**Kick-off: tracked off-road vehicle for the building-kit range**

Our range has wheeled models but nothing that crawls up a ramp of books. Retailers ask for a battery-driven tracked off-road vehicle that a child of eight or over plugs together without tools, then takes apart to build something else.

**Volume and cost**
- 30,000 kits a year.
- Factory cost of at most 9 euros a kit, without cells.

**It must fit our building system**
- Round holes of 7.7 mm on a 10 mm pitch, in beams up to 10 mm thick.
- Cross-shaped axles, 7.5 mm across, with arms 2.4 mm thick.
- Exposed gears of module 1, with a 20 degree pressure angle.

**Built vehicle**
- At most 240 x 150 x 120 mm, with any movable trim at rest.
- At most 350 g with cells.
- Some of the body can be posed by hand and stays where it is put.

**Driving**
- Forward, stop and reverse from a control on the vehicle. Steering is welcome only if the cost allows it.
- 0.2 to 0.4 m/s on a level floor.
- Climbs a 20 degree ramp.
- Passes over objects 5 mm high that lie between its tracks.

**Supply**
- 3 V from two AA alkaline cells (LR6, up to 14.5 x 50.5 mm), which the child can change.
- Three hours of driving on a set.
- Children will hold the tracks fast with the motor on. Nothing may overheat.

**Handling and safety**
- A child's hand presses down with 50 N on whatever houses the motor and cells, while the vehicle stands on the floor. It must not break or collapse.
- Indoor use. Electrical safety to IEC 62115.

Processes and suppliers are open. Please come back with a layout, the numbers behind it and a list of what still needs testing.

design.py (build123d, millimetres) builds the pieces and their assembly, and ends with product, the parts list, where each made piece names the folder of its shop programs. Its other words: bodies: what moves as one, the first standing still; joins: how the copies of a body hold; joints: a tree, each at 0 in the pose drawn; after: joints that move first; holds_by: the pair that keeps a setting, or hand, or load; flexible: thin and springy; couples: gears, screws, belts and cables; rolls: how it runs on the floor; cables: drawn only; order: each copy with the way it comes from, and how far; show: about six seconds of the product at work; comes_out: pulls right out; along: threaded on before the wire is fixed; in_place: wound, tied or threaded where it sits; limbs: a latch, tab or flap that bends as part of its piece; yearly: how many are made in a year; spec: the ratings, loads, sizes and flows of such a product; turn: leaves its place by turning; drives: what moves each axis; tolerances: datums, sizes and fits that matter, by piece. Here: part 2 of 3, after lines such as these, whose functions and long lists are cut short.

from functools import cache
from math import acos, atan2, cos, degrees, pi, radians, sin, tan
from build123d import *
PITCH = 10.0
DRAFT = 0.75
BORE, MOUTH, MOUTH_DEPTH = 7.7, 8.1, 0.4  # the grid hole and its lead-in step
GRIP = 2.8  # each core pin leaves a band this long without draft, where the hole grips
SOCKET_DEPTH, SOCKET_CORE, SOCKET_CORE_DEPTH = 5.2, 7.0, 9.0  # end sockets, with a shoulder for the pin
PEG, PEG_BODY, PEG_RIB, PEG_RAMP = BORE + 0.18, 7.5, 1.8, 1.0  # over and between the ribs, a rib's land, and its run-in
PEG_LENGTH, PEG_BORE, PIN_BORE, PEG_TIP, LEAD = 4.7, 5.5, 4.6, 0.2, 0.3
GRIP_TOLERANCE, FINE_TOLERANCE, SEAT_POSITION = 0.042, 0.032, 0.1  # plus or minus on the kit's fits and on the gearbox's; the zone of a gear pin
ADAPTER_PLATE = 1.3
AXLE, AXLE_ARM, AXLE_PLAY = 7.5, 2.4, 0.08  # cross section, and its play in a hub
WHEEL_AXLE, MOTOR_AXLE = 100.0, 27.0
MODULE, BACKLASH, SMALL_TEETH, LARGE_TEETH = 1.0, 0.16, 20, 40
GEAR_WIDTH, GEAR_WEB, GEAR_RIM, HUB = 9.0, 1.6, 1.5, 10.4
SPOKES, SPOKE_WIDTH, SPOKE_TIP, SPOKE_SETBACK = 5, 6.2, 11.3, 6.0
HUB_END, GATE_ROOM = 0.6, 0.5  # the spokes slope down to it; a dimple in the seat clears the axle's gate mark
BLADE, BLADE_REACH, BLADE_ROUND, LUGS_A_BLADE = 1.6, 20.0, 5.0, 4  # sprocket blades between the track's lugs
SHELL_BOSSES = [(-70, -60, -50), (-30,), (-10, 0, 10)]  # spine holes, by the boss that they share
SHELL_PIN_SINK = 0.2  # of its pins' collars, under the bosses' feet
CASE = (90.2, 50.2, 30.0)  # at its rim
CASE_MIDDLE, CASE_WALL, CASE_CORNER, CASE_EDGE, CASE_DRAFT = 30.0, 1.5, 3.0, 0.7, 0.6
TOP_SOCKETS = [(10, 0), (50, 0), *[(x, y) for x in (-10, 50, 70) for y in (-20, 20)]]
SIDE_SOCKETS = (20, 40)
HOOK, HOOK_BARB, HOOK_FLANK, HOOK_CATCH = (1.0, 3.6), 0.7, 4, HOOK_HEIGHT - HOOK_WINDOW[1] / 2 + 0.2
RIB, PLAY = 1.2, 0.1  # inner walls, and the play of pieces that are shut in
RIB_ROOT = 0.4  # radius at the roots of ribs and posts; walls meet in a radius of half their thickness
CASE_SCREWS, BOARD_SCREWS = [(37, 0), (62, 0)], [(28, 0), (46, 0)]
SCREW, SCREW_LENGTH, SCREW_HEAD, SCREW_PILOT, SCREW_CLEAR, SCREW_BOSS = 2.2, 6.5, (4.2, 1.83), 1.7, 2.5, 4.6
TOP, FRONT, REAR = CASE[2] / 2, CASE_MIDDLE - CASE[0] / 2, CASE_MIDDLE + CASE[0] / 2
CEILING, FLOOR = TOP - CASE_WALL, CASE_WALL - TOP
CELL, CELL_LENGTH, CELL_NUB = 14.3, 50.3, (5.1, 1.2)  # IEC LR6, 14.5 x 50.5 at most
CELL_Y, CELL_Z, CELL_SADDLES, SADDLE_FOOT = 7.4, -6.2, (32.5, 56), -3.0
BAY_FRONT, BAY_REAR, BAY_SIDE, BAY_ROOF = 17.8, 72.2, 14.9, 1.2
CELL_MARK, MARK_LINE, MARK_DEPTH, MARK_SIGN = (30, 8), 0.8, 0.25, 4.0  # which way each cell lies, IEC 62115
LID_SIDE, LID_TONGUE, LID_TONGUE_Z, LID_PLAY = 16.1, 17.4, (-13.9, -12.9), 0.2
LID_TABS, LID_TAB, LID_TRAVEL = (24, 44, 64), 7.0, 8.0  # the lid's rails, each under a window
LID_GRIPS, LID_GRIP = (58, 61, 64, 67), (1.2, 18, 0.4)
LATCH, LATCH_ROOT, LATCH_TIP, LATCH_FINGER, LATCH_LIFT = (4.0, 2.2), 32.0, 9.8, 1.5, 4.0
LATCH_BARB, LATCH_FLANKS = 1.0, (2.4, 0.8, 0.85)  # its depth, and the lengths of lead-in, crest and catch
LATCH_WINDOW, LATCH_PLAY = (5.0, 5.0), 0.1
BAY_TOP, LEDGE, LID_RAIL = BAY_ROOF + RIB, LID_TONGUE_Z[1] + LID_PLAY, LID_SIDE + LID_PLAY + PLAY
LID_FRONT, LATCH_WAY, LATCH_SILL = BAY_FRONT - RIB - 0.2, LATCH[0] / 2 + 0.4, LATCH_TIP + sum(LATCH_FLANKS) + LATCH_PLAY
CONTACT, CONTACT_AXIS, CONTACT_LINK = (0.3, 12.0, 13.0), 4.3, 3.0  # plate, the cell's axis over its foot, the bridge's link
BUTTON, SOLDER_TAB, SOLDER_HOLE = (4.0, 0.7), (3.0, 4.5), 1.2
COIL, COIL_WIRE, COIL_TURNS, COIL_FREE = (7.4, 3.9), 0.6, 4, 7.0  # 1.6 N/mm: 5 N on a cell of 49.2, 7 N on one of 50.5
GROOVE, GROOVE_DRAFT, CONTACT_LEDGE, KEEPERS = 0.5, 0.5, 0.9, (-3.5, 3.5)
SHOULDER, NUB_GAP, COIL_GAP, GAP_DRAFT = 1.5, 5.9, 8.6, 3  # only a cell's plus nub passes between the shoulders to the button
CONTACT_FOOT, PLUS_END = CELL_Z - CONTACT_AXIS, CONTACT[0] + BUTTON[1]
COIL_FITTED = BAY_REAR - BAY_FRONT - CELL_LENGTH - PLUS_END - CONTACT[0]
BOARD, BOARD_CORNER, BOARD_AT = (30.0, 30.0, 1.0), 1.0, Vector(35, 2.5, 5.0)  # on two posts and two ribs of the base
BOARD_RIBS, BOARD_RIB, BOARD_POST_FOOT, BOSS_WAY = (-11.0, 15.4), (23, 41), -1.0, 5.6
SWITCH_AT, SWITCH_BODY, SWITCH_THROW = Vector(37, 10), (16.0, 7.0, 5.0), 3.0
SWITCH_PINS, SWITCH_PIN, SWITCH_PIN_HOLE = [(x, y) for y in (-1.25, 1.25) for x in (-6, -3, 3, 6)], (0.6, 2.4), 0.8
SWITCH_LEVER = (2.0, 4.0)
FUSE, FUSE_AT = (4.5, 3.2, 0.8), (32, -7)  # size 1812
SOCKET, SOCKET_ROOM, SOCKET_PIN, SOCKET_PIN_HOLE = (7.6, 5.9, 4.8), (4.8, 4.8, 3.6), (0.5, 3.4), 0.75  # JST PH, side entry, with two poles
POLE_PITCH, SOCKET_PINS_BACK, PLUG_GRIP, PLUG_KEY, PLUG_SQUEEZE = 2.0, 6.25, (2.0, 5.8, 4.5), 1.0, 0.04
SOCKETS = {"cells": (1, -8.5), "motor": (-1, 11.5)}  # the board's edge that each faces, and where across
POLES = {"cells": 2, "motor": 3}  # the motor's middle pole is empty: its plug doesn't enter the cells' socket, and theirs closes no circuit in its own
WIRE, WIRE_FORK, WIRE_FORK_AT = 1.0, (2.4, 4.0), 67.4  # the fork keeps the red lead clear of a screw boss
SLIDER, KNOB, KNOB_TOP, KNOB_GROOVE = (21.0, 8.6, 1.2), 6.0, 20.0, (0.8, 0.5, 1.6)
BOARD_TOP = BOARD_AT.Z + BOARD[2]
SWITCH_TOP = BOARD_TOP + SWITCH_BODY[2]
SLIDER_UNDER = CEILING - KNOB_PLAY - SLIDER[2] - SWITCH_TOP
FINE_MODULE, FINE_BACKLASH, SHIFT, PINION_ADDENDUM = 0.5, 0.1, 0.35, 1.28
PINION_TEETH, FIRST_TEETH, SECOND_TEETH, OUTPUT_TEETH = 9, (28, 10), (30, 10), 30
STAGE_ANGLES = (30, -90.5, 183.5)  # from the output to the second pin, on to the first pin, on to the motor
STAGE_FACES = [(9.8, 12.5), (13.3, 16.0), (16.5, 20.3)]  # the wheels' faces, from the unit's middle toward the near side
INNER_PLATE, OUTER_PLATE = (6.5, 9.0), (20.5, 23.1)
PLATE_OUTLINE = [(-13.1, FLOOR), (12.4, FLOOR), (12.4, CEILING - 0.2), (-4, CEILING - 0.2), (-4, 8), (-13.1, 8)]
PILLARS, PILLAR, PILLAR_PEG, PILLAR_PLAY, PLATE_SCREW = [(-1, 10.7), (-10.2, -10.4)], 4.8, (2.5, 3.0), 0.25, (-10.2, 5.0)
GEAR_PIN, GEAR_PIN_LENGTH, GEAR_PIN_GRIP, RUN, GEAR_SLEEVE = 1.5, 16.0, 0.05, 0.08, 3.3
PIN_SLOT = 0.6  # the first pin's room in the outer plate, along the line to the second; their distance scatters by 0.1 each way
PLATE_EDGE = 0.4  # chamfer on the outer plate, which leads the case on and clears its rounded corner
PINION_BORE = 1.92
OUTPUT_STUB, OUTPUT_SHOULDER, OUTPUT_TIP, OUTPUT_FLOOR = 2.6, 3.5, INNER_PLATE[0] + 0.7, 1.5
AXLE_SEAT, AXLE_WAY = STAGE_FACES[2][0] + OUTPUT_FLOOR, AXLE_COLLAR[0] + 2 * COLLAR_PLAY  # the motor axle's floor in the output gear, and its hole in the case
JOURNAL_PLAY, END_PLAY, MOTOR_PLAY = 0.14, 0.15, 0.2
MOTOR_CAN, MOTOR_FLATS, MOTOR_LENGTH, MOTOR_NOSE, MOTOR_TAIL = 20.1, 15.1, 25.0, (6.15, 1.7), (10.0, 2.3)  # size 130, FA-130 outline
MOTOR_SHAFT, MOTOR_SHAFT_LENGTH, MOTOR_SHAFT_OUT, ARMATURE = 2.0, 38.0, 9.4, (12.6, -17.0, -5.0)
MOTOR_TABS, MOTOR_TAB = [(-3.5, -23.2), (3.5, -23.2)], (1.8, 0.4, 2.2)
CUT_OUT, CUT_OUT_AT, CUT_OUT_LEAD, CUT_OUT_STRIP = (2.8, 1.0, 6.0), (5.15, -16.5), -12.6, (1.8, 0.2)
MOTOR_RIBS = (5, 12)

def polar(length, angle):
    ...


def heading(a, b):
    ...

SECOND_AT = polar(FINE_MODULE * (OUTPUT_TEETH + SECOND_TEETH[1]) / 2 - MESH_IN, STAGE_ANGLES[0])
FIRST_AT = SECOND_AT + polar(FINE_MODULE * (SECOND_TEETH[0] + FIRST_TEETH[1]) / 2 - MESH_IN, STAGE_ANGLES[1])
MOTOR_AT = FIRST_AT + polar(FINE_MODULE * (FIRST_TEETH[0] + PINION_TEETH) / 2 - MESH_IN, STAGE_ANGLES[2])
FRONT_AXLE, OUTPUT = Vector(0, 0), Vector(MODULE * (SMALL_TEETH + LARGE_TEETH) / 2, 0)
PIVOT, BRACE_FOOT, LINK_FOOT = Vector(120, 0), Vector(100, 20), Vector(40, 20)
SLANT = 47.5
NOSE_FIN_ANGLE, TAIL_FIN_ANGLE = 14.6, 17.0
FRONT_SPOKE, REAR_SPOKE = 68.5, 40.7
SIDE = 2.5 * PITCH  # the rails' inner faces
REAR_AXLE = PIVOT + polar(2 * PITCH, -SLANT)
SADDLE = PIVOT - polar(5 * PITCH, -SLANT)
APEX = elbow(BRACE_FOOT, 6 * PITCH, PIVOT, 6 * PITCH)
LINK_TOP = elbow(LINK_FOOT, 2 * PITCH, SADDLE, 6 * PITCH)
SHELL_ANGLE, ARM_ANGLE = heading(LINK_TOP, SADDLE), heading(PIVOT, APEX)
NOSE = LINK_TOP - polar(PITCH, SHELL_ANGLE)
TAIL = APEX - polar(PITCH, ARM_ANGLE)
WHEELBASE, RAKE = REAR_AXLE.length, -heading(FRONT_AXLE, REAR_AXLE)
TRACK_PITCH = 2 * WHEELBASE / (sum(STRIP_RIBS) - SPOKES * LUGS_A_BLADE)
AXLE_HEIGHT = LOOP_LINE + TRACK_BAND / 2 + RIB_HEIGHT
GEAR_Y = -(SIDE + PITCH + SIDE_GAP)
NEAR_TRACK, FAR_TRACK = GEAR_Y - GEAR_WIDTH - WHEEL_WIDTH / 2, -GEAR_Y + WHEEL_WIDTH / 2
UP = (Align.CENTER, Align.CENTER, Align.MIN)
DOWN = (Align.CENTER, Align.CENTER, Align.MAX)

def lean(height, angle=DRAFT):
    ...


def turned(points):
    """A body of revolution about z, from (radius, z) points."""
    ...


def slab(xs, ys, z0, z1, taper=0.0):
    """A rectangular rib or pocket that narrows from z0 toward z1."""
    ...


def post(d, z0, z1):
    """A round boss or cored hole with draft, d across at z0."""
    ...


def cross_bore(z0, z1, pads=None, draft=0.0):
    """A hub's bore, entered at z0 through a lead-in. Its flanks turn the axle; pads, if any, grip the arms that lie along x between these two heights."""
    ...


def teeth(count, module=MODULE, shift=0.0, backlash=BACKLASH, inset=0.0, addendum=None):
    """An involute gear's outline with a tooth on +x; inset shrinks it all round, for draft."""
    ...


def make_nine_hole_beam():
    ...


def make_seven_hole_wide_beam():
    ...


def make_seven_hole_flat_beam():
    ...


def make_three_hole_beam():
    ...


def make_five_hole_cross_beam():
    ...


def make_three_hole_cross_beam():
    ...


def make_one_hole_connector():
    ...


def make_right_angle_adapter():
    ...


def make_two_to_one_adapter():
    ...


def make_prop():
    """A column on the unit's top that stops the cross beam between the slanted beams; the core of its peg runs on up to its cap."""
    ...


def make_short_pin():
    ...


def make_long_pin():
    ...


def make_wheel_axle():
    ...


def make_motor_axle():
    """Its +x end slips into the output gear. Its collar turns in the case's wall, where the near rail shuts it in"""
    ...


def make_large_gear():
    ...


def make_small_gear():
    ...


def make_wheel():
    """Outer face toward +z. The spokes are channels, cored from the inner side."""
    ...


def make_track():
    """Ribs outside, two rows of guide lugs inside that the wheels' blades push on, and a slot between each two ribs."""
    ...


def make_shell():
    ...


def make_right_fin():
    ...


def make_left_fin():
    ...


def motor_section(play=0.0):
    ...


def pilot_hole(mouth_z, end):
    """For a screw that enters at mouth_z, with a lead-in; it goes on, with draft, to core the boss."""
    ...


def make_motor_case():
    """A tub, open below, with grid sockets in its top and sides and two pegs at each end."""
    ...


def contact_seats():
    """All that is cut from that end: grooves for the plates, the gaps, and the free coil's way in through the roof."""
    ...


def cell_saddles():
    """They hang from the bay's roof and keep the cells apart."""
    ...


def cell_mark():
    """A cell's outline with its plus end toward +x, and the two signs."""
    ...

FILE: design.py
def make_case_base():
    """Floor, battery bay, lid rails, motor cradle and board posts: it carries all that is wired"""
    inset, recess, front = CASE_WALL + PLAY, LID_TONGUE + LID_PLAY, BAY_FRONT - RIB
    nose, tail, half = FRONT + inset + PLAY, REAR - inset - PLAY, lean(BAY_TOP - LEDGE, CASE_DRAFT)
    catch = HOOK_CATCH
    with BuildPart() as lid_way:
        add(slab((LID_FRONT - PLAY, REAR), (-recess, recess), -TOP, LEDGE))
        fillet(lid_way.edges().filter_by_position(Axis.Z, FLOOR - 1, LEDGE + 1).filter_by_position(Axis.X, 0, REAR - 1), RIB_ROOT)
    with BuildPart() as bay:
        add(slab((BAY_FRONT + SHOULDER, BAY_REAR - SHOULDER), (-BAY_SIDE - half, BAY_SIDE + half), LEDGE, BAY_ROOF, CASE_DRAFT))
        fillet(bay.edges().filter_by_position(Axis.Z, LEDGE + 1, BAY_TOP), RIB / 2)
    with BuildPart() as part:
        with BuildSketch(Plane.XY.offset(-TOP)):
            with Locations((CASE_MIDDLE, 0)):
                RectangleRounded(tail - nose, CASE[1] - 2 * inset, CASE_CORNER - inset)
        extrude(amount=CASE_WALL)
        for xs, y, z0, z1, draft in (((LID_FRONT - PLAY - RIB, tail), recess + RIB, FLOOR, LEDGE + RIB, 0),
                                     ((front - half, tail), BAY_SIDE + RIB + half, LEDGE + RIB, BAY_TOP, CASE_DRAFT)):  # the step over the lid, and the bay on it
            add(slab(xs, (-y, y), z0, z1, draft))
            fillet(part.edges(Select.LAST).filter_by_position(Axis.Z, z0 - PLAY, z0 + PLAY).filter_by_position(Axis.X, xs[0] - PLAY, BAY_REAR), RIB / 2)
        add(lid_way.part, mode=Mode.SUBTRACT)
        add(bay.part, mode=Mode.SUBTRACT)
        for x in LID_TABS:
            for s in (1, -1):
                add(slab((x - LID_TAB / 2, x + LID_TAB / 2), (s * LID_RAIL, s * recess), -TOP, LID_TONGUE_Z[0] - 0.05))
                add(slab((x - LID_TAB / 2 - 0.3, x + LID_TAB / 2 + 0.3), (s * (BAY_SIDE + RIB + half), s * recess), LEDGE - RIB_ROOT, LEDGE + 2 * RIB), mode=Mode.SUBTRACT)
        for s in (1, -1):  # stops at the end of the lid's travel, where it lifts out
            stop = LID_TABS[0] + LID_TAB / 2 + LID_TRAVEL
            add(slab((stop, stop + CASE_WALL), (s * LID_RAIL, s * recess), -TOP, LEDGE))
        # way for the lid's latch, and the window that it catches in
        add(slab((front - 2 * RIB, BAY_FRONT + 2 * SHOULDER), (-LATCH_WAY, LATCH_WAY), FLOOR, CONTACT_FOOT, DRAFT), mode=Mode.SUBTRACT)
        add(slab((LATCH_SILL - LATCH_WINDOW[0], LATCH_SILL), (-LATCH_WINDOW[1] / 2, LATCH_WINDOW[1] / 2), -TOP, FLOOR), mode=Mode.SUBTRACT)
        add(cell_saddles())
        with Locations((BAY_FRONT, 0), Location((BAY_REAR, 0), 180)):
            add(contact_seats(), mode=Mode.SUBTRACT)
        link_foot = CONTACT_FOOT + CONTACT[2] - CONTACT_LINK - 2 * PLAY
        add(slab((BAY_FRONT - PLAY, BAY_FRONT + GROOVE + PLAY), (-CELL_Y / 2, CELL_Y / 2), link_foot, BAY_TOP, -GROOVE_DRAFT), mode=Mode.SUBTRACT)
        with BuildSketch(Plane.XY.offset(BAY_ROOF)):
            with Locations(*[Location(((BAY_FRONT + BAY_REAR) / 2, s * CELL_Y), 90 - s * 90) for s in (1, -1)]):
                add(cell_mark())
        extrude(amount=MARK_DEPTH, mode=Mode.SUBTRACT)
        # posts and ribs under the board, and the fork for the red lead
        with Locations(*BOARD_SCREWS):
            add(post(SCREW_BOSS, BAY_TOP, BOARD_AT.Z))
            add(post(SCREW_BOSS - 0.2, BAY_ROOF, BOARD_POST_FOOT))
            add(pilot_hole(BOARD_AT.Z, BOARD_POST_FOOT), mode=Mode.SUBTRACT)
        for y in BOARD_RIBS:
            add(slab(BOARD_RIB, (y - RIB / 2, y + RIB / 2), BAY_TOP, BOARD_AT.Z, DRAFT))
        for s in (1, -1):
            add(slab((WIRE_FORK_AT + s * WIRE / 2, WIRE_FORK_AT + s * (WIRE / 2 + RIB)), (-WIRE_FORK[0] / 2, WIRE_FORK[0] / 2), BAY_TOP, BAY_TOP + WIRE_FORK[1], DRAFT))
        with Locations(*[(x, y, BAY_TOP) for x, y in CASE_SCREWS]):
            Hole(SCREW_CLEAR / 2, RIB + 1)
        # cradle and end stop of the motor, and stops for the gear plates
        for y in MOTOR_RIBS:
            add(slab((MOTOR_AT.X - MOTOR_CAN / 2 - RIB - 0.2, MOTOR_AT.X + MOTOR_CAN / 2 + RIB + 0.2), (y - 0.7, y + 0.7), FLOOR, MOTOR_AT.Y - 0.5, DRAFT))
        extrude(Plane.XZ * Pos(MOTOR_AT) * motor_section(PLAY), amount=MOTOR_RIBS[-1] + 2, dir=(0, 1, 0), mode=Mode.SUBTRACT)
        back = MOTOR_LENGTH + MOTOR_TAIL[1] + MOTOR_PLAY - INNER_PLATE[0]
        add(slab((MOTOR_AT.X - 3, MOTOR_AT.X + 3), (back, back + CASE_WALL), FLOOR, MOTOR_AT.Y - MOTOR_SHAFT, DRAFT))  # under the shaft's tail
        edge = PLATE_OUTLINE[1][0] + PLAY
        for y0, y1 in ((-OUTER_PLATE[1], -OUTER_PLATE[0]), (-INNER_PLATE[1], -INNER_PLATE[0] + PLAY + RIB)):
            add(slab((edge, edge + RIB), (y0, y1), FLOOR, FLOOR + 2))
        add(slab((edge - 2.5, edge), (PLAY - INNER_PLATE[0], PLAY + RIB - INNER_PLATE[0]), FLOOR, FLOOR + 2))
        # hook into the case's front window
        with BuildSketch(Plane.XZ):
            Polygon((nose, FLOOR), (nose + HOOK[0] + 0.15, FLOOR), (nose + HOOK[0], catch + 1.9), (nose + 0.3, catch + 1.9),
                    (nose - HOOK_BARB, catch + 0.4), (nose - HOOK_BARB, catch), (nose + 0.07, catch), align=None)
        extrude(amount=HOOK[1], both=True)
        for s in (1, -1):
            add(slab((nose - 2, nose + 2), (s * (HOOK[1] / 2 - 0.1), s * (HOOK[1] + 1)), catch + 2, FLOOR, HOOK_FLANK), mode=Mode.SUBTRACT)
    return part.part


def make_battery_lid():
    """It is laid in and slid forward, its tongues over the rails, until the barb of its latch drops into the floor"""
    front, back, finger = LID_FRONT, REAR - PLAY, FLOOR + 0.05
    with BuildPart() as part:
        add(slab((front, back), (-LID_SIDE, LID_SIDE), -TOP, FLOOR))
        for s in (1, -1):
            add(slab((front, back), (s * (BAY_SIDE + 0.1), s * LID_SIDE), FLOOR, LID_TONGUE_Z[1]))
            for x in LID_TABS:
                add(slab((x - LID_TAB / 2, x + LID_TAB / 2), (s * (BAY_SIDE + 0.1), s * LID_TONGUE), *LID_TONGUE_Z))
        add(slab((BAY_REAR + 0.3, back), (-LID_SIDE, LID_SIDE), FLOOR, LID_TONGUE_Z[1]))
        add(slab((front, LATCH_ROOT), (-LATCH[0] / 2 - 1, LATCH[0] / 2 + 1), -TOP, FLOOR), mode=Mode.SUBTRACT)
        lead_in, crest, catch = LATCH_FLANKS
        back_of_arm, step = LATCH[1] - TOP, front + 0.3
        with BuildSketch(Plane.XZ):
            Polygon((LATCH_TIP, finger + LATCH_FINGER), (LATCH_TIP, finger + 0.15), (LATCH_TIP + lead_in, finger - LATCH_BARB),
                    (LATCH_TIP + lead_in + crest, finger - LATCH_BARB), (LATCH_TIP + lead_in + crest + catch, finger), (step, finger), (step, -TOP),
                    (LATCH_ROOT + 8, -TOP), (LATCH_ROOT + 8, FLOOR), (LATCH_ROOT + 3, back_of_arm), (step + 3, back_of_arm), (step + 1.5, finger + LATCH_FINGER), align=None)
        extrude(amount=LATCH[0] / 2, both=True)
        chamfer(part.edges().filter_by(Axis.X).group_by(Axis.Z)[-1], LATCH_FINGER / 2)  # lifted, it passes between the cells
        with Locations(*[(x, 0, -TOP) for x in LID_GRIPS]):
            Box(*LID_GRIP, align=UP, mode=Mode.SUBTRACT)
    return part.part


def make_switch_slider():
    """A cover plate under the case's slot, with a ribbed knob above and a socket for the switch's lever below"""
    under, grip = SLIDER_UNDER, SWITCH_LEVER[0] - 0.06
    with BuildPart() as part:
        with BuildSketch(Plane.XY.offset(under)):
            RectangleRounded(*SLIDER[:2], 1.5)
        extrude(amount=SLIDER[2])
        add(post(KNOB + 2 * lean(SLIDER[2]), under + SLIDER[2], KNOB_TOP - SWITCH_TOP))
        fillet(part.edges().group_by(Axis.Z)[-1], LEAD)
        with Locations((0, 0, KNOB_TOP - SWITCH_TOP)), GridLocations(KNOB_GROOVE[2], 0, 3, 1):
            Box(KNOB_GROOVE[0], 2 * KNOB, KNOB_GROOVE[1], align=DOWN, mode=Mode.SUBTRACT)
        add(post(KNOB - 1, under, PLAY))
        Box(grip, grip, 2 * (KNOB_TOP - SWITCH_TOP - 2), mode=Mode.SUBTRACT)
        chamfer(part.edges().group_by(Axis.Z)[0].filter_by(GeomType.LINE), 0.3)
    return part.part


# ---- Motor unit: gearbox, with z toward the near side
def gear_plate(faces):
    with BuildSketch(Plane.XY.offset(faces[0])) as outline:
        Polygon(*PLATE_OUTLINE, align=None)
        fillet(outline.vertices(), 1)
    return outline.sketch


def make_inner_gear_plate():
    """The gear pins are pressed in flush with its back and set the outer plate, which two loose pegs guide and a screw holds."""
    z0, z1 = INNER_PLATE
    r, length = (PILLAR_PEG[0] - PILLAR_PLAY) / 2, PILLAR_PEG[1]
    with BuildPart() as part:
        extrude(gear_plate(INNER_PLATE), amount=z1 - z0)
        with Locations(*PILLARS):
            add(turned([(0, z1), (r, z1), (r, z1 + length - LEAD), (r - LEAD, z1 + length), (0, z1 + length)]))
        with Locations(Location((MOTOR_AT.X, MOTOR_AT.Y, z0), (180, 0, 0))):
            CounterSinkHole((MOTOR_NOSE[0] + RUN) / 2, MOTOR_NOSE[0] / 2 + LEAD, z1, 90)
        with Locations(Pos(0, 0, z1)):
            Hole((OUTPUT_STUB + JOURNAL_PLAY) / 2, z1)
            with Locations(PLATE_SCREW):
                Hole(SCREW_CLEAR / 2, z1)
        for at, (face, _) in zip((FIRST_AT, SECOND_AT), STAGE_FACES):  # a thrust boss for each compound gear
            with Locations(at):
                add(post(GEAR_SLEEVE, z1, face - END_PLAY))
                with Locations((0, 0, face - END_PLAY)):
                    CounterSinkHole((GEAR_PIN - GEAR_PIN_GRIP) / 2, GEAR_PIN / 2 + 0.2, face, 90)
    return part.part


def make_outer_gear_plate():
    """The second pin locates it in a round seat, and the first one clocks it in a slot."""
    (z0, z1), seat_d = OUTER_PLATE, GEAR_PIN + GEAR_PIN_GRIP
    with BuildPart() as part:
        extrude(gear_plate(OUTER_PLATE), amount=z1 - z0)
        chamfer(part.edges().group_by(Axis.Z)[-1], PLATE_EDGE)
        with Locations(*PILLARS):
            add(post(PILLAR, z0, INNER_PLATE[1]))
            seat = INNER_PLATE[1] + PILLAR_PEG[1] + 0.5
            add(turned([(0, INNER_PLATE[1]), (PILLAR_PEG[0] / 2, INNER_PLATE[1]), (PILLAR_PEG[0] / 2, seat), (PILLAR_PEG[0] / 2 - lean(z0 - seat), z0), (0, z0)]), mode=Mode.SUBTRACT)
        with Locations(PLATE_SCREW):
            add(post(PILLAR, z0, INNER_PLATE[1]))
            add(pilot_hole(INNER_PLATE[1], z0), mode=Mode.SUBTRACT)
        with Locations(Location((0, 0, z0), (180, 0, 0))):
            CounterSinkHole((HUB + JOURNAL_PLAY) / 2, HUB / 2 + LEAD, z1, 90)
        with Locations(Location((SECOND_AT.X, SECOND_AT.Y, z0), (180, 0, 0))):
            CounterSinkHole(seat_d / 2, GEAR_PIN / 2 + LEAD, z1, 90)
        with BuildSketch(Plane.XY.offset(z0)):
            with Locations(FIRST_AT):
                SlotCenterToCenter(PIN_SLOT, seat_d, rotation=STAGE_ANGLES[1])
        extrude(amount=z1 - z0, mode=Mode.SUBTRACT)
        chamfer(part.edges(Select.LAST).group_by(Axis.Z)[0], LEAD)
    return part.part


def fine_gear(count, z0, z1):
    shift, addendum = (SHIFT, PINION_ADDENDUM) if count < 17 else (-SHIFT, None)
    with BuildPart() as gear:
        extrude(Pos(0, 0, z0) * teeth(count, FINE_MODULE, shift, FINE_BACKLASH, addendum=addendum), amount=z1 - z0, dir=(0, 0, 1))
    return gear.part


def compound_gear(counts, stage):
    """A wheel and the pinion of the next stage, on a sleeve that reaches to the outer plate."""
    z0, z1 = STAGE_FACES[stage]
    with BuildPart() as part:
        with Locations((0, 0, z0)):
            Cylinder(GEAR_SLEEVE / 2, OUTER_PLATE[0] - END_PLAY - z0, align=UP)
        add(fine_gear(counts[0], z0, z1))
        add(fine_gear(counts[1], z1, STAGE_FACES[stage + 1][1]))
        Hole((GEAR_PIN + RUN) / 2, OUTER_PLATE[1])
    return part.part


def make_first_compound_gear():
    return compound_gear(FIRST_TEETH, 0)


def make_second_compound_gear():
    return compound_gear(SECOND_TEETH, 1)


def make_motor_pinion():
    """It is pressed on until it is flush with the shaft's end, and covers the knurl."""
    z0, z1 = INNER_PLATE[1], INNER_PLATE[0] + MOTOR_SHAFT_OUT
    with BuildPart() as part:
        add(fine_gear(PINION_TEETH, z0, z1))
        with Locations(Location((0, 0, z0), (180, 0, 0))):
            CounterSinkHole(PINION_BORE / 2, MOTOR_SHAFT / 2 + 0.2, z1, 90)
    return part.part


def make_output_gear():
    """Its hub runs in the outer plate, and has no pads, so that the motor axle leaves it round; its stub runs in the inner one, where a shoulder takes the push on the axle."""
    z0, z1 = STAGE_FACES[2]
    stub, tip, thrust = OUTPUT_STUB / 2, OUTPUT_TIP, INNER_PLATE[1] + END_PLAY
    with BuildPart() as part:
        add(fine_gear(OUTPUT_TEETH, z0, z1))
        add(turned([(0, tip), (stub - LEAD, tip), (stub, tip + LEAD), (stub, thrust), (OUTPUT_SHOULDER / 2, thrust), (OUTPUT_SHOULDER / 2 + lean(z0 - thrust), z0), (0, z0)]))
        add(turned([(0, z1), (HUB / 2, z1), (HUB / 2, OUTER_PLATE[1] - 0.3), (HUB / 2 - 0.3, OUTER_PLATE[1]), (0, OUTER_PLATE[1])]))
        add(cross_bore(OUTER_PLATE[1], AXLE_SEAT), mode=Mode.SUBTRACT)
        add(post(AXLE_ARM + 1, AXLE_SEAT, AXLE_SEAT - GATE_ROOM), mode=Mode.SUBTRACT)  # clears the axle's gate mark
    return part.part


# ---- Motor unit: switch board
def socket_place(name):
    """In the motor unit: the middle of the mouth's lower edge, with x pointing out of it."""
    edge, y = SOCKETS[name]
    return Location((BOARD_AT.X + edge * BOARD[0] / 2, y, BOARD_TOP), (0, 0, 90 - edge * 90))


def pole_row(poles):
    return [(k - (poles - 1) / 2) * POLE_PITCH for k in range(poles)]


def socket_pins(name):
    return [(socket_place(name) * Pos(-SOCKET_PINS_BACK, y)).position for y in pole_row(POLES[name])]


def make_switch_board():
    with BuildPart() as part:
        with BuildSketch():
            RectangleRounded(*BOARD[:2], BOARD_CORNER)
            with Locations(Pos(-BOARD_AT.X, -BOARD_AT.Y)):
                with Locations(*BOARD_SCREWS):
                    Circle(SCREW_CLEAR / 2, mode=Mode.SUBTRACT)
                with Locations(CASE_SCREWS[0]):
                    Circle(BOSS_WAY / 2, mode=Mode.SUBTRACT)
                with Locations(*[(p.X, p.Y) for name in SOCKETS for p in socket_pins(name)]):
                    Circle(SOCKET_PIN_HOLE / 2, mode=Mode.SUBTRACT)
                with Locations(*[SWITCH_AT + p for p in SWITCH_PINS]):
                    Circle(SWITCH_PIN_HOLE / 2, mode=Mode.SUBTRACT)
        extrude(amount=BOARD[2])
    return part.part


# ---- Bought parts
def make_motor():
    with BuildPart() as part:
        extrude(motor_section(), amount=-MOTOR_LENGTH)
        Cylinder(MOTOR_NOSE[0] / 2, MOTOR_NOSE[1], align=UP)
        with Locations((0, 0, -MOTOR_LENGTH)):
            Cylinder(MOTOR_TAIL[0] / 2, MOTOR_TAIL[1], align=DOWN)
        with Locations(*[(x, (MOTOR_FLATS + MOTOR_TAB[2]) / 2, z) for x, z in MOTOR_TABS]):
            Box(MOTOR_TAB[0], MOTOR_TAB[2], MOTOR_TAB[1])
        d, z0, z1 = ARMATURE
        add(turned([(0, -MOTOR_SHAFT_LENGTH), (MOTOR_SHAFT / 2 + 0.03, -MOTOR_SHAFT_LENGTH), (MOTOR_SHAFT / 2 + 0.03, z0 - 0.2), (d / 2 + 0.4, z0 - 0.2),
                    (d / 2 + 0.4, z1 + 0.2), (MOTOR_SHAFT / 2 + 0.03, z1 + 0.2), (MOTOR_SHAFT / 2 + 0.03, MOTOR_NOSE[1]), (0, MOTOR_NOSE[1])]), mode=Mode.SUBTRACT)
    return part.part


def make_motor_rotor():
    """The knurl at the shaft's end is drawn plain"""
    r, (d, z0, z1), tail = MOTOR_SHAFT / 2, ARMATURE, MOTOR_SHAFT_OUT - MOTOR_SHAFT_LENGTH
    return turned([(0, tail), (r, tail), (r, z0), (d / 2, z0), (d / 2, z1), (r, z1), (r, MOTOR_SHAFT_OUT - 0.2), (r - 0.2, MOTOR_SHAFT_OUT), (0, MOTOR_SHAFT_OUT)])


def make_slide_switch():
    with BuildPart() as part:
        Box(*SWITCH_BODY, align=UP)
        with Locations((0, 0, SWITCH_BODY[2])):
            Box(SWITCH_LEVER[0] + 2 * SWITCH_THROW, SWITCH_LEVER[0] + 0.1, 2, align=DOWN, mode=Mode.SUBTRACT)
        with Locations(*SWITCH_PINS):
            Cylinder(SWITCH_PIN[0] / 2, SWITCH_PIN[1], align=DOWN)
    return part.part


def make_switch_lever():
    with BuildPart() as part:
        with Locations((0, 0, -1.95)):
            Box(SWITCH_LEVER[0], SWITCH_LEVER[0], SWITCH_LEVER[1] + 1.95, align=UP)
    return part.part


def make_resettable_fuse():
    with BuildPart() as part:
        Box(*FUSE, align=UP)
    return part.part


def make_thermal_cut_out():
    """Drawn in the motor's place: one strip is soldered to a tab of the motor, and the other takes the blue lead."""
    (wide, thick, length), (x, z), flat, tab = CUT_OUT, CUT_OUT_AT, MOTOR_FLATS / 2, MOTOR_TABS[1]
    across, strip = CUT_OUT_STRIP
    xs, rise = (x - across / 2, x + across / 2), (flat + thick / 2, flat + MOTOR_TAB[2])
    back, front = tab[1] + MOTOR_TAB[1] / 2, CUT_OUT_LEAD + strip / 2
    with BuildPart() as part:
        add(slab((x - wide / 2, x + wide / 2), (flat, flat + thick), z - length / 2, z + length / 2))
        add(slab(xs, (rise[0], rise[0] + strip), back, front))
        add(slab(xs, rise, front - strip, front))
        add(slab((tab[0] - MOTOR_TAB[0] / 2, xs[1]), rise, back, back + strip))
    return part.part


def contact(buttons, coils, tab):
    """Plates at x = 0, facing +x, with a button or a conical coil on each cell's axis. The coil is drawn as the cell holds it."""
    thick, wide, high = CONTACT
    top, places, rise = high - CONTACT_AXIS, [*buttons, *coils], COIL_FITTED - COIL_WIRE + 0.15
    with BuildPart() as coil:
        with BuildLine():
            wire = Helix(rise / COIL_TURNS, rise, COIL[0] / 2, cone_angle=degrees(atan2((COIL[1] - COIL[0]) / 2, rise)))
        with BuildSketch(Plane(wire @ 0, z_dir=wire % 0)):
            Circle(COIL_WIRE / 2)
        sweep(is_frenet=True)
    with BuildPart() as part:
        with BuildSketch(Plane.YZ):
            with Locations(*[(y, top - high / 2) for y in places]):
                Rectangle(wide, high)
            with Locations((0, top)):
                if tab:
                    Rectangle(*SOLDER_TAB, align=(Align.CENTER, Align.MIN))
                else:
                    Rectangle(2 * CELL_Y, CONTACT_LINK, align=(Align.CENTER, Align.MAX))
            with Locations((0, top + SOLDER_TAB[1] - SOLDER_TAB[0] / 2)):
                Circle(SOLDER_HOLE / 2, mode=Mode.SUBTRACT)
        extrude(amount=thick)
        for y in buttons:
            with Locations(Location((thick, y, 0), (0, 90, 0))):
                Cone(BUTTON[0] / 2 + BUTTON[1], BUTTON[0] / 2, BUTTON[1], align=UP)
        for y in coils:
            with Locations(Location((thick + COIL_WIRE / 2 - 0.1, y, 0), (0, 90, 0))):
                add(coil.part)
    return part.part


def make_plus_terminal_contact():
    return contact([0], [], True)


def make_minus_terminal_contact():
    return contact([], [0], True)


def make_bridge_contact():
    return contact([-CELL_Y], [CELL_Y], False)


def widened(size, poles):
    """A two-pole housing's size, for this many poles."""
    return size[0], size[1] + (poles - 2) * POLE_PITCH, size[2]


def board_socket(poles):
    """Its mouth faces +x at x = 0; the slot in its roof takes the plug's key."""
    high = SOCKET[2]
    with BuildPart() as part:
        Box(*widened(SOCKET, poles), align=(Align.MAX, Align.CENTER, Align.MIN))
        with Locations((0, 0, high / 2)):
            Box(*widened(SOCKET_ROOM, poles), align=(Align.MAX, Align.CENTER, Align.CENTER), mode=Mode.SUBTRACT)
            Box(SOCKET_ROOM[0], PLUG_KEY + 2 * PLAY, high, align=(Align.MAX, Align.CENTER, Align.MIN), mode=Mode.SUBTRACT)
        with Locations(*[(-SOCKET_PINS_BACK, y) for y in pole_row(poles)]):
            Cylinder(SOCKET_PIN[0] / 2, SOCKET_PIN[1], align=DOWN)
    return part.part


def plug(poles):
    deep, wide, high = widened(SOCKET_ROOM, poles)
    with BuildPart() as part:
        with Locations((0, 0, SOCKET[2] / 2)):
            Box(deep, wide + PLUG_SQUEEZE, high, align=(Align.MAX, Align.CENTER, Align.CENTER))
            Box(deep, PLUG_KEY, PLUG_GRIP[2] / 2, align=(Align.MAX, Align.CENTER, Align.MIN))
            Box(*widened(PLUG_GRIP, poles), align=(Align.MIN, Align.CENTER, Align.CENTER))
    return part.part


def make_lead_socket():
    return board_socket(POLES["cells"])


def make_lead_plug():
    return plug(POLES["cells"])


def make_three_pole_socket():
    return board_socket(POLES["motor"])


def make_three_pole_plug():
    return plug(POLES["motor"])


def make_cell():
    r, (nub, high) = CELL / 2, CELL_NUB
    return turned([(0, 0), (r - 0.4, 0), (r, 0.5), (r, CELL_LENGTH - high - 0.5), (r - 0.4, CELL_LENGTH - high), (nub / 2, CELL_LENGTH - high), (nub / 2, CELL_LENGTH), (0, CELL_LENGTH)])


def make_gear_pin():
    with BuildPart() as part:
        Cylinder(GEAR_PIN / 2, GEAR_PIN_LENGTH, align=UP)
        chamfer(part.edges().filter_by(GeomType.CIRCLE), 0.15)
    return part.part


def make_screw():
    r, (head, high) = SCREW / 2, SCREW_HEAD
    with BuildPart() as part:
        add(turned([(0, -SCREW_LENGTH), (0.2, -SCREW_LENGTH), (r, 1.76 - SCREW_LENGTH), (r, 0), (head / 2, 0), (head / 2, 1.06), (1.4, high), (0, high)]))
        with Locations((0, 0, high)):
            Box(2.2, 0.5, 1, align=DOWN, mode=Mode.SUBTRACT)
            Box(0.5, 2.2, 1, align=DOWN, mode=Mode.SUBTRACT)
    return part.part


# ---- Where the pieces go ----
FRAME = Pos(0, 0, AXLE_HEIGHT) * Rot(0, -RAKE, 0)
UNIT = FRAME * Pos(OUTPUT.X, 0, OUTPUT.Y)
SIDES = (-1, 1)  # near, far


def level(p, y=0.0, angle=0.0):
    """At the side view's point p, with the piece's z up and its x raised by angle."""
    return FRAME * Pos(p.X, y, p.Y) * Rot(0, -angle, 0)


def side(p, y=0.0, angle=0.0):
    """Likewise, with the piece's z toward the near side."""
    return level(p, y, angle) * Rot(90, 0, 0)


def link(a, b, y):
    return side((a + b) / 2, y, heading(a, b))


def meshed(angle, count, toward, other):
    """The angle of a gear with other teeth that lies toward this way from a gear at angle."""
    return toward + 180 + 180 / other - (angle - toward) * count / other


FRONT_ANGLE, REAR_ANGLE = FRONT_SPOKE - RAKE, REAR_SPOKE - RAKE
OUTPUT_ANGLE = meshed(FRONT_ANGLE, LARGE_TEETH, 0, SMALL_TEETH)
SECOND_ANGLE = meshed(OUTPUT_ANGLE, OUTPUT_TEETH, STAGE_ANGLES[0], SECOND_TEETH[1])
FIRST_ANGLE = meshed(SECOND_ANGLE, SECOND_TEETH[0], STAGE_ANGLES[1], FIRST_TEETH[1])
PINION_ANGLE = meshed(FIRST_ANGLE, FIRST_TEETH[0], STAGE_ANGLES[2], PINION_TEETH)
AXLES = ((FRONT_AXLE, FRONT_ANGLE), (REAR_AXLE, REAR_ANGLE))
FINS = [(p, s, s * y, angle) for p, y, angle in ((NOSE, 1.5 * PITCH, NOSE_FIN_ANGLE), (TAIL, SIDE, TAIL_FIN_ANGLE)) for s in SIDES]
SHELL_PLACE = level(SADDLE, 0, SHELL_ANGLE) * Pos(0, 0, PITCH / 2)
CROSSWISE, LENGTHWISE = Rot(0, 0, 90), Rot(0, 90, 0)

if __name__ == "__main__":
    nine, wide, flat, three = make_nine_hole_beam(), make_seven_hole_wide_beam(), make_seven_hole_flat_beam(), make_three_hole_beam()
    long_cross, short_cross, connector = make_five_hole_cross_beam(), make_three_hole_cross_beam(), make_one_hole_connector()
    right_angle, two_to_one, short_pin = make_right_angle_adapter(), make_two_to_one_adapter(), make_short_pin()
    wheel, wheel_axle, small_gear, track = make_wheel(), make_wheel_axle(), make_small_gear(), make_track()
    left_fin, right_fin = make_left_fin(), make_right_fin()
    cell, gear_pin, screw = make_cell(), make_gear_pin(), make_screw()
    assembly = Compound(children=[
        UNIT * make_motor_case(),  # Motor case-1
        UNIT * make_case_base(),  # Case base-1
        UNIT * make_battery_lid(),  # Battery lid-1
        side(OUTPUT) * make_inner_gear_plate(),  # Inner gear plate-1
        side(OUTPUT) * make_outer_gear_plate(),  # Outer gear plate-1
        side(OUTPUT + MOTOR_AT, -INNER_PLATE[0]) * make_motor(),  # Motor-1
        side(OUTPUT + MOTOR_AT, -INNER_PLATE[0]) * make_motor_rotor(),  # Motor rotor-1
        side(OUTPUT + MOTOR_AT, -INNER_PLATE[0]) * make_thermal_cut_out(),  # Thermal cut-out-1
        side(OUTPUT + MOTOR_AT, 0, PINION_ANGLE) * make_motor_pinion(),  # Motor pinion-1
        side(OUTPUT + FIRST_AT, 0, FIRST_ANGLE) * make_first_compound_gear(),  # First compound gear-1
        side(OUTPUT + SECOND_AT, 0, SECOND_ANGLE) * make_second_compound_gear(),  # Second compound gear-1
        side(OUTPUT, 0, OUTPUT_ANGLE) * make_output_gear(),  # Output gear-1
        *[side(OUTPUT + p, -INNER_PLATE[0]) * gear_pin for p in (FIRST_AT, SECOND_AT)],  # Gear pin
        UNIT * Pos(BAY_FRONT, 0, CELL_Z) * make_bridge_contact(),  # Bridge contact-1
        UNIT * Pos(BAY_REAR, CELL_Y, CELL_Z) * Rot(0, 0, 180) * make_plus_terminal_contact(),  # Plus terminal contact-1
        UNIT * Pos(BAY_REAR, -CELL_Y, CELL_Z) * Rot(0, 0, 180) * make_minus_terminal_contact(),  # Minus terminal contact-1
        *[UNIT * Pos(x - s * (PLUS_END + CELL_LENGTH), s * CELL_Y, CELL_Z) * Rot(0, s * 90, 0) * cell for s, x in zip(SIDES, (BAY_FRONT, BAY_REAR))],  # Cell
        UNIT * Pos(BOARD_AT) * make_switch_board(),  # Switch board-1
        UNIT * Pos(*FUSE_AT, BOARD_TOP) * make_resettable_fuse(),  # Resettable fuse-1
        UNIT * Pos(SWITCH_AT.X, SWITCH_AT.Y, BOARD_TOP) * make_slide_switch(),  # Slide switch-1
        UNIT * Pos(SWITCH_AT.X, SWITCH_AT.Y, SWITCH_TOP) * make_switch_lever(),  # Switch lever-1
        UNIT * Pos(SWITCH_AT.X, SWITCH_AT.Y, SWITCH_TOP) * make_switch_slider(),  # Switch slider-1
        UNIT * socket_place("cells") * make_lead_socket(),  # Lead socket-1
        UNIT * socket_place("cells") * make_lead_plug(),  # Lead plug-1

        UNIT * socket_place("motor") * make_three_pole_socket(),  # Three-pole socket-1
        UNIT * socket_place("motor") * make_three_pole_plug(),  # Three-pole plug-1
        *[UNIT * Pos(x, y, BOARD_TOP) * screw for x, y in BOARD_SCREWS],  # Screw
        *[UNIT * Pos(x, y, BAY_ROOF) * Rot(180, 0, 0) * screw for x, y in CASE_SCREWS],  # Screw
        side(OUTPUT + PLATE_SCREW, -INNER_PLATE[0]) * Rot(180, 0, 0) * screw,  # Screw-5
        *[side(OUTPUT, s * (SIDE + PITCH / 2)) * nine for s in SIDES],  # Nine-hole beam
        *[side(PIVOT - polar(PITCH, -SLANT), s * (SIDE + PITCH / 2), -SLANT) * nine for s in SIDES],  # Nine-hole beam
        *[link(PIVOT, APEX, s * 2 * PITCH) * wide for s in SIDES],  # Seven-hole wide beam
        *[link(BRACE_FOOT, APEX, s * 1.25 * PITCH) * flat for s in SIDES],  # Seven-hole flat beam
        *[link(LINK_FOOT, LINK_TOP, s * PITCH) * three for s in SIDES],  # Three-hole beam
        level(PIVOT - (PITCH, 0)) * LENGTHWISE * CROSSWISE * long_cross,  # Five-hole cross beam-1
        level(SADDLE, 0, SHELL_ANGLE) * CROSSWISE * long_cross,  # Five-hole cross beam-2
        level(PIVOT) * LENGTHWISE * CROSSWISE * short_cross,  # Three-hole cross beam-1
        level(NOSE, 0, SHELL_ANGLE) * CROSSWISE * short_cross,  # Three-hole cross beam-2
        *[level(p, 0, angle) * CROSSWISE * connector for p, angle in ((LINK_FOOT, 0), (LINK_TOP, SHELL_ANGLE))],  # One-hole connector
        *[side(BRACE_FOOT, s * 2 * PITCH, -90) * right_angle for s in SIDES],  # Right-angle adapter
        UNIT * Pos(*TOP_SOCKETS[1], TOP) * make_prop(),  # Prop-1
        *[side(OUTPUT + (x, 0), s * SIDE) * short_pin for s in SIDES for x in SIDE_SOCKETS],  # Short pin
        level(PIVOT - (PITCH / 2, 0)) * LENGTHWISE * short_pin,  # Short pin-5
        *[side(p, s * 1.5 * PITCH) * short_pin for p in (PIVOT, BRACE_FOOT, APEX) for s in SIDES],  # Short pin
        *[side(p, s * SIDE) * short_pin for p in (PIVOT, SADDLE) for s in SIDES],  # Short pin
        level(LINK_FOOT - (0, PITCH / 2)) * short_pin,  # Short pin-16
        *[SHELL_PLACE * Pos(x, 0, -SHELL_PIN_SINK) * CROSSWISE * short_pin for x in SHELL_BOSSES[0][:2]],  # Short pin
        SHELL_PLACE * Pos(0, 0, -SHELL_PIN_SINK) * make_long_pin(),  # Long pin-1
        SHELL_PLACE * make_shell(),  # Shell-1
        *[level(p, y, angle) * Rot(-s * 90, 0, 0) * two_to_one for p, s, y, angle in FINS],  # Two-to-one adapter
        *[level(p, y - ADAPTER_PLATE, angle) * left_fin for p, s, y, angle in FINS if s < 0],  # Left fin
        *[level(p, y + ADAPTER_PLATE, angle) * right_fin for p, s, y, angle in FINS if s > 0],  # Right fin
        *[level(p, (NEAR_TRACK + FAR_TRACK) / 2, angle) * CROSSWISE * wheel_axle for p, angle in AXLES],  # Wheel axle
        level(OUTPUT, -AXLE_SEAT - MOTOR_AXLE / 2, OUTPUT_ANGLE) * CROSSWISE * make_motor_axle(),  # Motor axle-1
        side(FRONT_AXLE, GEAR_Y, FRONT_ANGLE) * make_large_gear(),  # Large gear-1
        side(OUTPUT, GEAR_Y, OUTPUT_ANGLE) * small_gear,  # Small gear-1
        side(REAR_AXLE, GEAR_Y, REAR_ANGLE) * small_gear,  # Small gear-2
        *[side(p, NEAR_TRACK, angle) * wheel for p, angle in AXLES],  # Wheel
        *[side(p, FAR_TRACK, angle + 90) * Rot(180, 0, 0) * wheel for p, angle in AXLES],  # Wheel
        *[side(REAR_AXLE / 2, y, -RAKE) * track for y in (NEAR_TRACK, FAR_TRACK)],  # Track
    ])


def spot(x, y, z, place=FRAME):
    return [round(v, 3) for v in (place * Pos(x, y, z)).position]


def way(angle):
    """The direction in the side view that is raised by angle from the frame's x."""
    d = polar(1, angle + RAKE)
    return [round(d.X, 5), 0, round(d.Y, 5)]


def made(name, material, finish, **more):
    return {name: {"folder": name.lower().replace(" ", "_").replace("-", "_"), "material": material, "finish": finish, **more}}


def hinge(name, p, y, **more):
    return {"name": name, "type": "hinge", "on": "frame", "moves": name, "at": spot(p.X, y, p.Y), "axis": NEAR, **more}


def put(copies, source, travel):
    return {"put": copies if isinstance(copies, list) else [copies], "from": source, "travel": travel}


def pins(*numbers):
    return [f"Short pin-{k}" for k in numbers]


def lead(colour, *points):
    """A wire through (x, y, z, direction) points of the motor unit."""
    turn = Rot(0, -RAKE, 0)
    return {"d": WIRE, "finish": f"{colour} plastic", "through": [["frame", spot(x, y, z, UNIT), spot(*d, turn)] for x, y, z, d in points]}


def from_plug(name, pole):
    """Where a lead leaves the back of this plug."""
    p = (socket_place(name) * Pos(PLUG_GRIP[0], pole_row(POLES[name])[pole], SOCKET[2] / 2)).position
    return p.X, p.Y, p.Z, SOCKETS[name][0] * X


def motor_lead(colour, pole, tab, bend):
    """From the plug past the motor's ribs, with slack for plugging in, and down onto a tab."""
    x, y, z = MOTOR_AT.X + tab[0], -INNER_PLATE[0] - tab[1], BOARD_TOP + SOCKET[2] / 2
    return lead(colour, from_plug("motor", pole), (*bend, z, -X), (x + z - MOTOR_TAB_TOP, bend[1], z, -X), (x, y, MOTOR_TAB_TOP, -Z))


def held(d, *spots, band=GRIP_TOLERANCE, **more):
    """Round faces that are held closer than moulding usually is, each by a point on its axis."""
    return [{"at": list(at), "d": d, "size": [-band, band], **more} for at in spots]


def grips(holes=(), pegs=()):
    return {"features": held(BORE, *holes) + held(PEG, *pegs)}


def holes_of(count):
    return [((k - (count - 1) / 2) * PITCH, 0, 0) for k in range(count)]


def ends(x):
    return [(-x, 0, 0), (x, 0, 0)]


NEAR, FAR, BACK, AHEAD, ABOVE, BELOW = [0, -1, 0], [0, 1, 0], way(0), way(180), way(90), way(-90)
OVER_SHELL, UNDER_SHELL = way(90 + SHELL_ANGLE), way(SHELL_ANGLE - 90)
BLACK, YELLOW, GREY, WHITE = "#141414 plastic", "#f7e11e plastic", "#a3a9ae plastic", "#efece2 plastic"
MOTOR_NAME = "brushed DC motor with varistor suppression and knurled shaft, size 130, 3 V 1.5 W, 1.6 ohm, 7300 rpm at 1 mN m"
SWITCH_NAME = "slide switch 2P3T with detents, 6 V 1.5 A"
COIL_NAME = f"conical coil {COIL_FREE:g} mm free, 1.6 N/mm"
FIN_JOINTS = {  # the adapter, its fin, the beam that it turns in, and its range
    "left nose fin": ("Two-to-one adapter-1", "Left fin-1", "Three-hole cross beam-2", [-20, 179]),
    "right nose fin": ("Two-to-one adapter-2", "Right fin-1", "Three-hole cross beam-2", [-20, 175]),
    "left tail fin": ("Two-to-one adapter-3", "Left fin-2", "Seven-hole wide beam-1", [-93, 203]),
    "right tail fin": ("Two-to-one adapter-4", "Right fin-2", "Seven-hole wide beam-2", [-97, 207]),
}
PINNED = [  # what each short pin joins, in the pins' order
    *[("Motor case-1", f"Nine-hole beam-{k}") for k in (1, 1, 2, 2)],
    ("Five-hole cross beam-1", "Three-hole cross beam-1"),
    *[("Three-hole cross beam-1", f"Seven-hole wide beam-{k}") for k in (1, 2)],
    *[(f"Right-angle adapter-{k}", f"Seven-hole flat beam-{k}") for k in (1, 2)],
    *[(f"Seven-hole flat beam-{k}", f"Seven-hole wide beam-{k}") for k in (1, 2)],
    *[(f"Seven-hole wide beam-{k}", f"Nine-hole beam-{k + 2}") for k in (1, 2)],
    *[("Five-hole cross beam-2", f"Nine-hole beam-{k}") for k in (3, 4)],
    ("Motor case-1", "One-hole connector-1"),
    ("Shell-1", "Three-hole cross beam-2"),
    ("Shell-1", "One-hole connector-2"),
]
# A pin's ribs press with 53 N each: it slides with 21 N (11 to 31 at the limits of size, to 45 in a blind socket) and turns with 80 N mm.
# The eight pins of the slanted beams, the shell and its links are the stiff pivots of a four-bar chain. At the loosest they hold
# 570 N mm about the rear pivot, against 90 from the tracks' pull and 400 the other way from a hand, or 590 at the unit's rear edge,
# where the prop stops it; it is listed as rigid
PRESSED = [
    *[(f"Short pin-{k + 1}", piece) for k, pair in enumerate(PINNED) for piece in pair],
    ("Long pin-1", "Shell-1"), ("Long pin-1", "Five-hole cross beam-2"), ("Motor case-1", "Five-hole cross beam-1"),
    *[(f"Right-angle adapter-{k}", "Motor case-1") for k in (1, 2)],
    ("Prop-1", "Motor case-1"),
    *[(f"One-hole connector-{j}", f"Three-hole beam-{k}") for j in (1, 2) for k in (1, 2)],
    *[row[:2] for row in FIN_JOINTS.values()],
    *[("Wheel axle-1", hub) for hub in ("Large gear-1", "Wheel-1", "Wheel-3")],
    *[("Wheel axle-2", hub) for hub in ("Small gear-2", "Wheel-2", "Wheel-4")],
    ("Motor axle-1", "Small gear-1"), ("Motor rotor-1", "Motor pinion-1"),
    *[(f"Gear pin-{k}", "Inner gear plate-1") for k in (1, 2)], ("Lead plug-1", "Lead socket-1"), ("Three-pole plug-1", "Three-pole socket-1"),
    ("Switch lever-1", "Switch slider-1"),
]
CONTACTS = ["Bridge contact-1", "Plus terminal contact-1", "Minus terminal contact-1"]
TAB_AT = (BAY_REAR - CONTACT[0], CONTACT_FOOT + CONTACT[2] + SOLDER_TAB[1] - SOLDER_TAB[0] / 2)
MOTOR_TAB_TOP = MOTOR_AT.Y + MOTOR_FLATS / 2 + MOTOR_TAB[2]
X, Y, Z = Vector(1, 0, 0), Vector(0, 1, 0), Vector(0, 0, 1)
BAND = SOCKET_DEPTH - GRIP / 2  # the depth at which a socket grips
RUN_TURNS = 540
RUN_LENGTH = RUN_TURNS / 360 * SPOKES * LUGS_A_BLADE * TRACK_PITCH

product = {
    "name": "Tracked off-road rover, building kit toy",
    "yearly": 30000,
    "pieces": {
        **made("Nine-hole beam", "ABS", BLACK),
        **made("Seven-hole wide beam", "ABS", BLACK),
        **made("Seven-hole flat beam", "ABS", BLACK),
        **made("Three-hole beam", "ABS", BLACK),
        **made("Five-hole cross beam", "ABS", BLACK),
        **made("Three-hole cross beam", "ABS", BLACK),
        **made("One-hole connector", "ABS", BLACK),
        **made("Right-angle adapter", "ABS", BLACK),
        **made("Two-to-one adapter", "acetal (POM)", BLACK),
        **made("Prop", "acetal (POM)", BLACK),
        **made("Short pin", "acetal (POM)", "#2f7fd0 plastic"),
        **made("Long pin", "acetal (POM)", "#d2232f plastic"),
        **made("Shell", "ABS", YELLOW),
        **made("Left fin", "ABS", YELLOW),
        **made("Right fin", "ABS", YELLOW),
        **made("Wheel", "ABS", "#e08614 plastic"),
        **made("Large gear", "acetal (POM)", GREY),
        **made("Small gear", "acetal (POM)", GREY),
        **made("Wheel axle", "acetal (POM)", BLACK),
        **made("Motor axle", "acetal (POM)", BLACK),
        **made("Track", "TPE", "black rubber"),
        **made("Motor case", "ABS", BLACK),
        **made("Case base", "ABS", BLACK),
        **made("Battery lid", "ABS", BLACK),
        **made("Switch slider", "ABS", BLACK),
        **made("Inner gear plate", "acetal (POM)", BLACK),
        **made("Outer gear plate", "ABS", BLACK),
        **made("Motor pinion", "acetal (POM)", WHITE),
        **made("First compound gear", "acetal (POM)", WHITE),
        **made("Second compound gear", "acetal (POM)", WHITE),
        **made("Output gear", "acetal (POM)", WHITE),
        **made("Switch board", "FR4", "green"),
        "Motor": {"bought": MOTOR_NAME, "finish": "zinc steel", "material": "steel", "grams": 12},
        "Motor rotor": {"bought": MOTOR_NAME, "finish": "steel", "material": "steel", "grams": 5},
        "Slide switch": {"bought": SWITCH_NAME, "finish": "steel", "material": "steel", "grams": 0.9},
        "Switch lever": {"bought": SWITCH_NAME, "finish": "black plastic", "material": "PA6", "grams": 0.1},
        "Resettable fuse": {"bought": "resettable PTC fuse, size 1812, 6 V, holds 0.5 A, trips at 1.0 A", "finish": "black plastic", "material": "FR4", "grams": 0.05},
        "Thermal cut-out": {"bought": "resettable bimetal thermal cut-out 6 x 2.8 x 1 with terminal strips, 6 V 2 A, opens at 72 degrees C", "finish": "nickel", "material": "steel", "grams": 0.1},
        "Plus terminal contact": {"bought": "AA battery contact 12 x 13 with button and solder tab", "finish": "nickel", "material": "steel"},
        "Minus terminal contact": {"bought": f"AA battery contact 12 x 13 with solder tab and {COIL_NAME}", "finish": "nickel", "material": "spring steel", "flexible": True},
        "Bridge contact": {"bought": f"AA double battery contact with button and {COIL_NAME}", "finish": "nickel", "material": "spring steel", "flexible": True},
        "Lead socket": {"bought": "JST PH socket S2B-PH-K-S, 2 poles, 2 A", "finish": WHITE, "material": "PA6", "grams": 0.2},
        "Lead plug": {"bought": "JST PH plug PHR-2 with two crimped leads AWG 26, 2 A", "finish": WHITE, "material": "PA6", "grams": 0.3},
        "Three-pole socket": {"bought": "JST PH socket S3B-PH-K-S, 3 poles, 2 A", "finish": WHITE, "material": "PA6", "grams": 0.3},
        "Three-pole plug": {"bought": "JST PH plug PHR-3 with two crimped leads AWG 26 in its outer poles, 2 A", "finish": WHITE, "material": "PA6", "grams": 0.3},
        "Cell": {"bought": "CELL AA", "grams": 23},
        "Gear pin": {"bought": "ISO2338 1.5x16"},
        "Screw": {"bought": "TAPPING 2.2x6.5"},
    },
    "bodies": {
        "frame": ["Motor case-1"],
        "front axle": ["Wheel axle-1", "Large gear-1", "Wheel-1", "Wheel-3"],
        "rear axle": ["Wheel axle-2", "Small gear-2", "Wheel-2", "Wheel-4"],
        "output": ["Output gear-1", "Motor axle-1", "Small gear-1"],
        "second gear": ["Second compound gear-1"],
        "first gear": ["First compound gear-1"],
        "rotor": ["Motor rotor-1", "Motor pinion-1"],
        "switch": ["Switch lever-1", "Switch slider-1"],
        "lid": ["Battery lid-1"],
        **{name: list(row[:2]) for name, row in FIN_JOINTS.items()},
    },
    "joins": [
        *[[a, b, "press"] for a, b in PRESSED],
        ["Motor case-1", "Case base-1", "snap"],
        *[[copy, "Switch board-1", "solder"] for copy in ("Slide switch-1", "Lead socket-1", "Three-pole socket-1", "Resettable fuse-1")],
        ["Thermal cut-out-1", "Motor-1", "solder"],
    ],
    "joints": [
        hinge("front axle", FRONT_AXLE, 0),
        hinge("rear axle", REAR_AXLE, 0),
        hinge("output", OUTPUT, -OUTER_PLATE[0]),
        hinge("second gear", OUTPUT + SECOND_AT, -STAGE_FACES[1][0]),
        hinge("first gear", OUTPUT + FIRST_AT, -STAGE_FACES[1][0]),
        hinge("rotor", OUTPUT + MOTOR_AT, -INNER_PLATE[0]),
        {"name": "switch", "type": "slide", "on": "frame", "moves": "switch", "at": spot(SWITCH_AT.X, SWITCH_AT.Y, SWITCH_TOP, UNIT), "axis": AHEAD,
         "range": [-SWITCH_THROW, SWITCH_THROW], "holds_by": ["Slide switch-1", "Switch lever-1"]},
        # the lid doesn't pull out along its slide: it lifts off downward from its stops, where its tongues have left the rails
        {"name": "lid", "type": "slide", "on": "frame", "moves": "lid", "at": spot(LID_TABS[1], 0, FLOOR, UNIT), "axis": BACK,
         "range": [0, LID_TRAVEL], "after": {"lid latch": LATCH_LIFT}, "comes_out": True, "holds_by": ["Battery lid-1", "Case base-1"]},
        # each fin turns stiffly on one tight peg, and pulls off along it
        *[hinge(name, p, y, type="turn-slide", range={"turn": row[3], "slide": sorted([0, -s * PEG_LENGTH])}, comes_out=True, holds_by=[row[0], row[2]])
          for (name, row), (p, s, y, _) in zip(FIN_JOINTS.items(), FINS)],
    ],
    "limbs": [{"name": "lid latch", "of": "Battery lid-1", "box": [[LATCH_TIP - 1, -LATCH[0] / 2 - 0.5, -TOP - 0.5], [LATCH_ROOT - 0.1, LATCH[0] / 2 + 0.5, FLOOR + 2]],
               "at": spot(LATCH_ROOT, 0, LATCH[1] / 2 - TOP, UNIT), "axis": FAR, "range": [0, LATCH_LIFT]}],
    # Power runs from the rotor to the front axle; the train is listed from that axle back.
    "couples": [
        {"follows": "output", "drive": "front axle", "ratio": -LARGE_TEETH / SMALL_TEETH, "between": ["Small gear-1", "Large gear-1"]},
        {"follows": "second gear", "drive": "output", "ratio": -OUTPUT_TEETH / SECOND_TEETH[1], "between": ["Second compound gear-1", "Output gear-1"]},
        {"follows": "first gear", "drive": "second gear", "ratio": -SECOND_TEETH[0] / FIRST_TEETH[1], "between": ["First compound gear-1", "Second compound gear-1"]},
        {"follows": "rotor", "drive": "first gear", "ratio": -FIRST_TEETH[0] / PINION_TEETH, "between": ["Motor pinion-1", "First compound gear-1"]},
        {"follows": "rear axle", "drive": "front axle", "between": ["Wheel-2", "Wheel-1"], "belt": "Track-1"},
        {"follows": "rear axle", "drive": "front axle", "between": ["Wheel-4", "Wheel-3"], "belt": "Track-2"},
    ],
    # The motor gives 2.4 mN m/A over 0.08 A idle. With 2.2 ohm in all (winding 1.6, cells 0.3, fuse 0.2, contacts 0.1) that is 1 mN m
    # at 7300 rpm or more, and 3 mN m stalled; through 56:1 at 60 %: 130 rpm at the wheels, 0.28 m/s on the floor
    "drives": [{"joint": "front axle", "by": ["Motor-1", "Motor rotor-1"], "rated": 0.033, "peak": 0.1, "speed": 780, "brake": False}],
    "rolls": {"along": [-1, 0, 0], "wheels": []},
    # One rail: 3 V from two AA cells in series over the bridge contact, 0.4 A on the level and 0.5 A at rated torque. Stalled it is 1.36 A,
    # and 1.09 A on cells run down to 2.4 V: both trip the resettable fuse, which holds 0.5 A and is sure to trip at 1.0 A.
    # The red and the black lead take it from the terminal contacts to the two-pole rear plug, through the fuse to the two-pole switch, which
    # reverses it or, in the middle, cuts both poles. The yellow and the blue lead go from the three-pole front plug to the motor,
    # the blue one through the thermal cut-out, which protects a held motor that draws too little to trip the fuse.
    "cables": [
        lead("red", from_plug("cells", 1), (60, -7, TAB_AT[1] + 1, X), (WIRE_FORK_AT, -WIRE_FORK[0], TAB_AT[1], Y), (WIRE_FORK_AT, WIRE_FORK[0], TAB_AT[1], Y), (TAB_AT[0], CELL_Y, TAB_AT[1], X)),
        lead("black", from_plug("cells", 0), (62, -12, TAB_AT[1] + 1, X), (TAB_AT[0], -CELL_Y, TAB_AT[1], X)),
        motor_lead("yellow", 0, MOTOR_TABS[0], (8, 18)),
        motor_lead("blue", 2, (CUT_OUT_AT[0], CUT_OUT_LEAD), (12, 8)),
    ],
    "order": [
        {"group": "motor", "steps": [{"put": ["Motor-1", "Motor rotor-1"]}, put("Thermal cut-out-1", ABOVE, 4), put("Motor pinion-1", NEAR, 8)]},  # with its leads soldered on
        {"group": "gearbox", "steps": [
            {"put": ["Inner gear plate-1"]}, put(["Gear pin-1", "Gear pin-2"], NEAR, 8), put("First compound gear-1", NEAR, 14),
            put("Second compound gear-1", NEAR, 14), put("Output gear-1", NEAR, 16), put("Outer gear plate-1", NEAR, 15), put("Screw-5", FAR, 8), put("@motor", FAR, 12)]},
        {"group": "switch board", "steps": [
            {"put": ["Switch board-1"]}, put(["Slide switch-1", "Switch lever-1"], ABOVE, 4), put(["Lead socket-1", "Three-pole socket-1", "Resettable fuse-1"], ABOVE, 5), put("Switch slider-1", ABOVE, 6)]},
        {"put": ["Case base-1"]},
        put(CONTACTS, ABOVE, 16),  # with their leads soldered on
        put("@gearbox", ABOVE, 18),
        put("@switch board", ABOVE, 6),
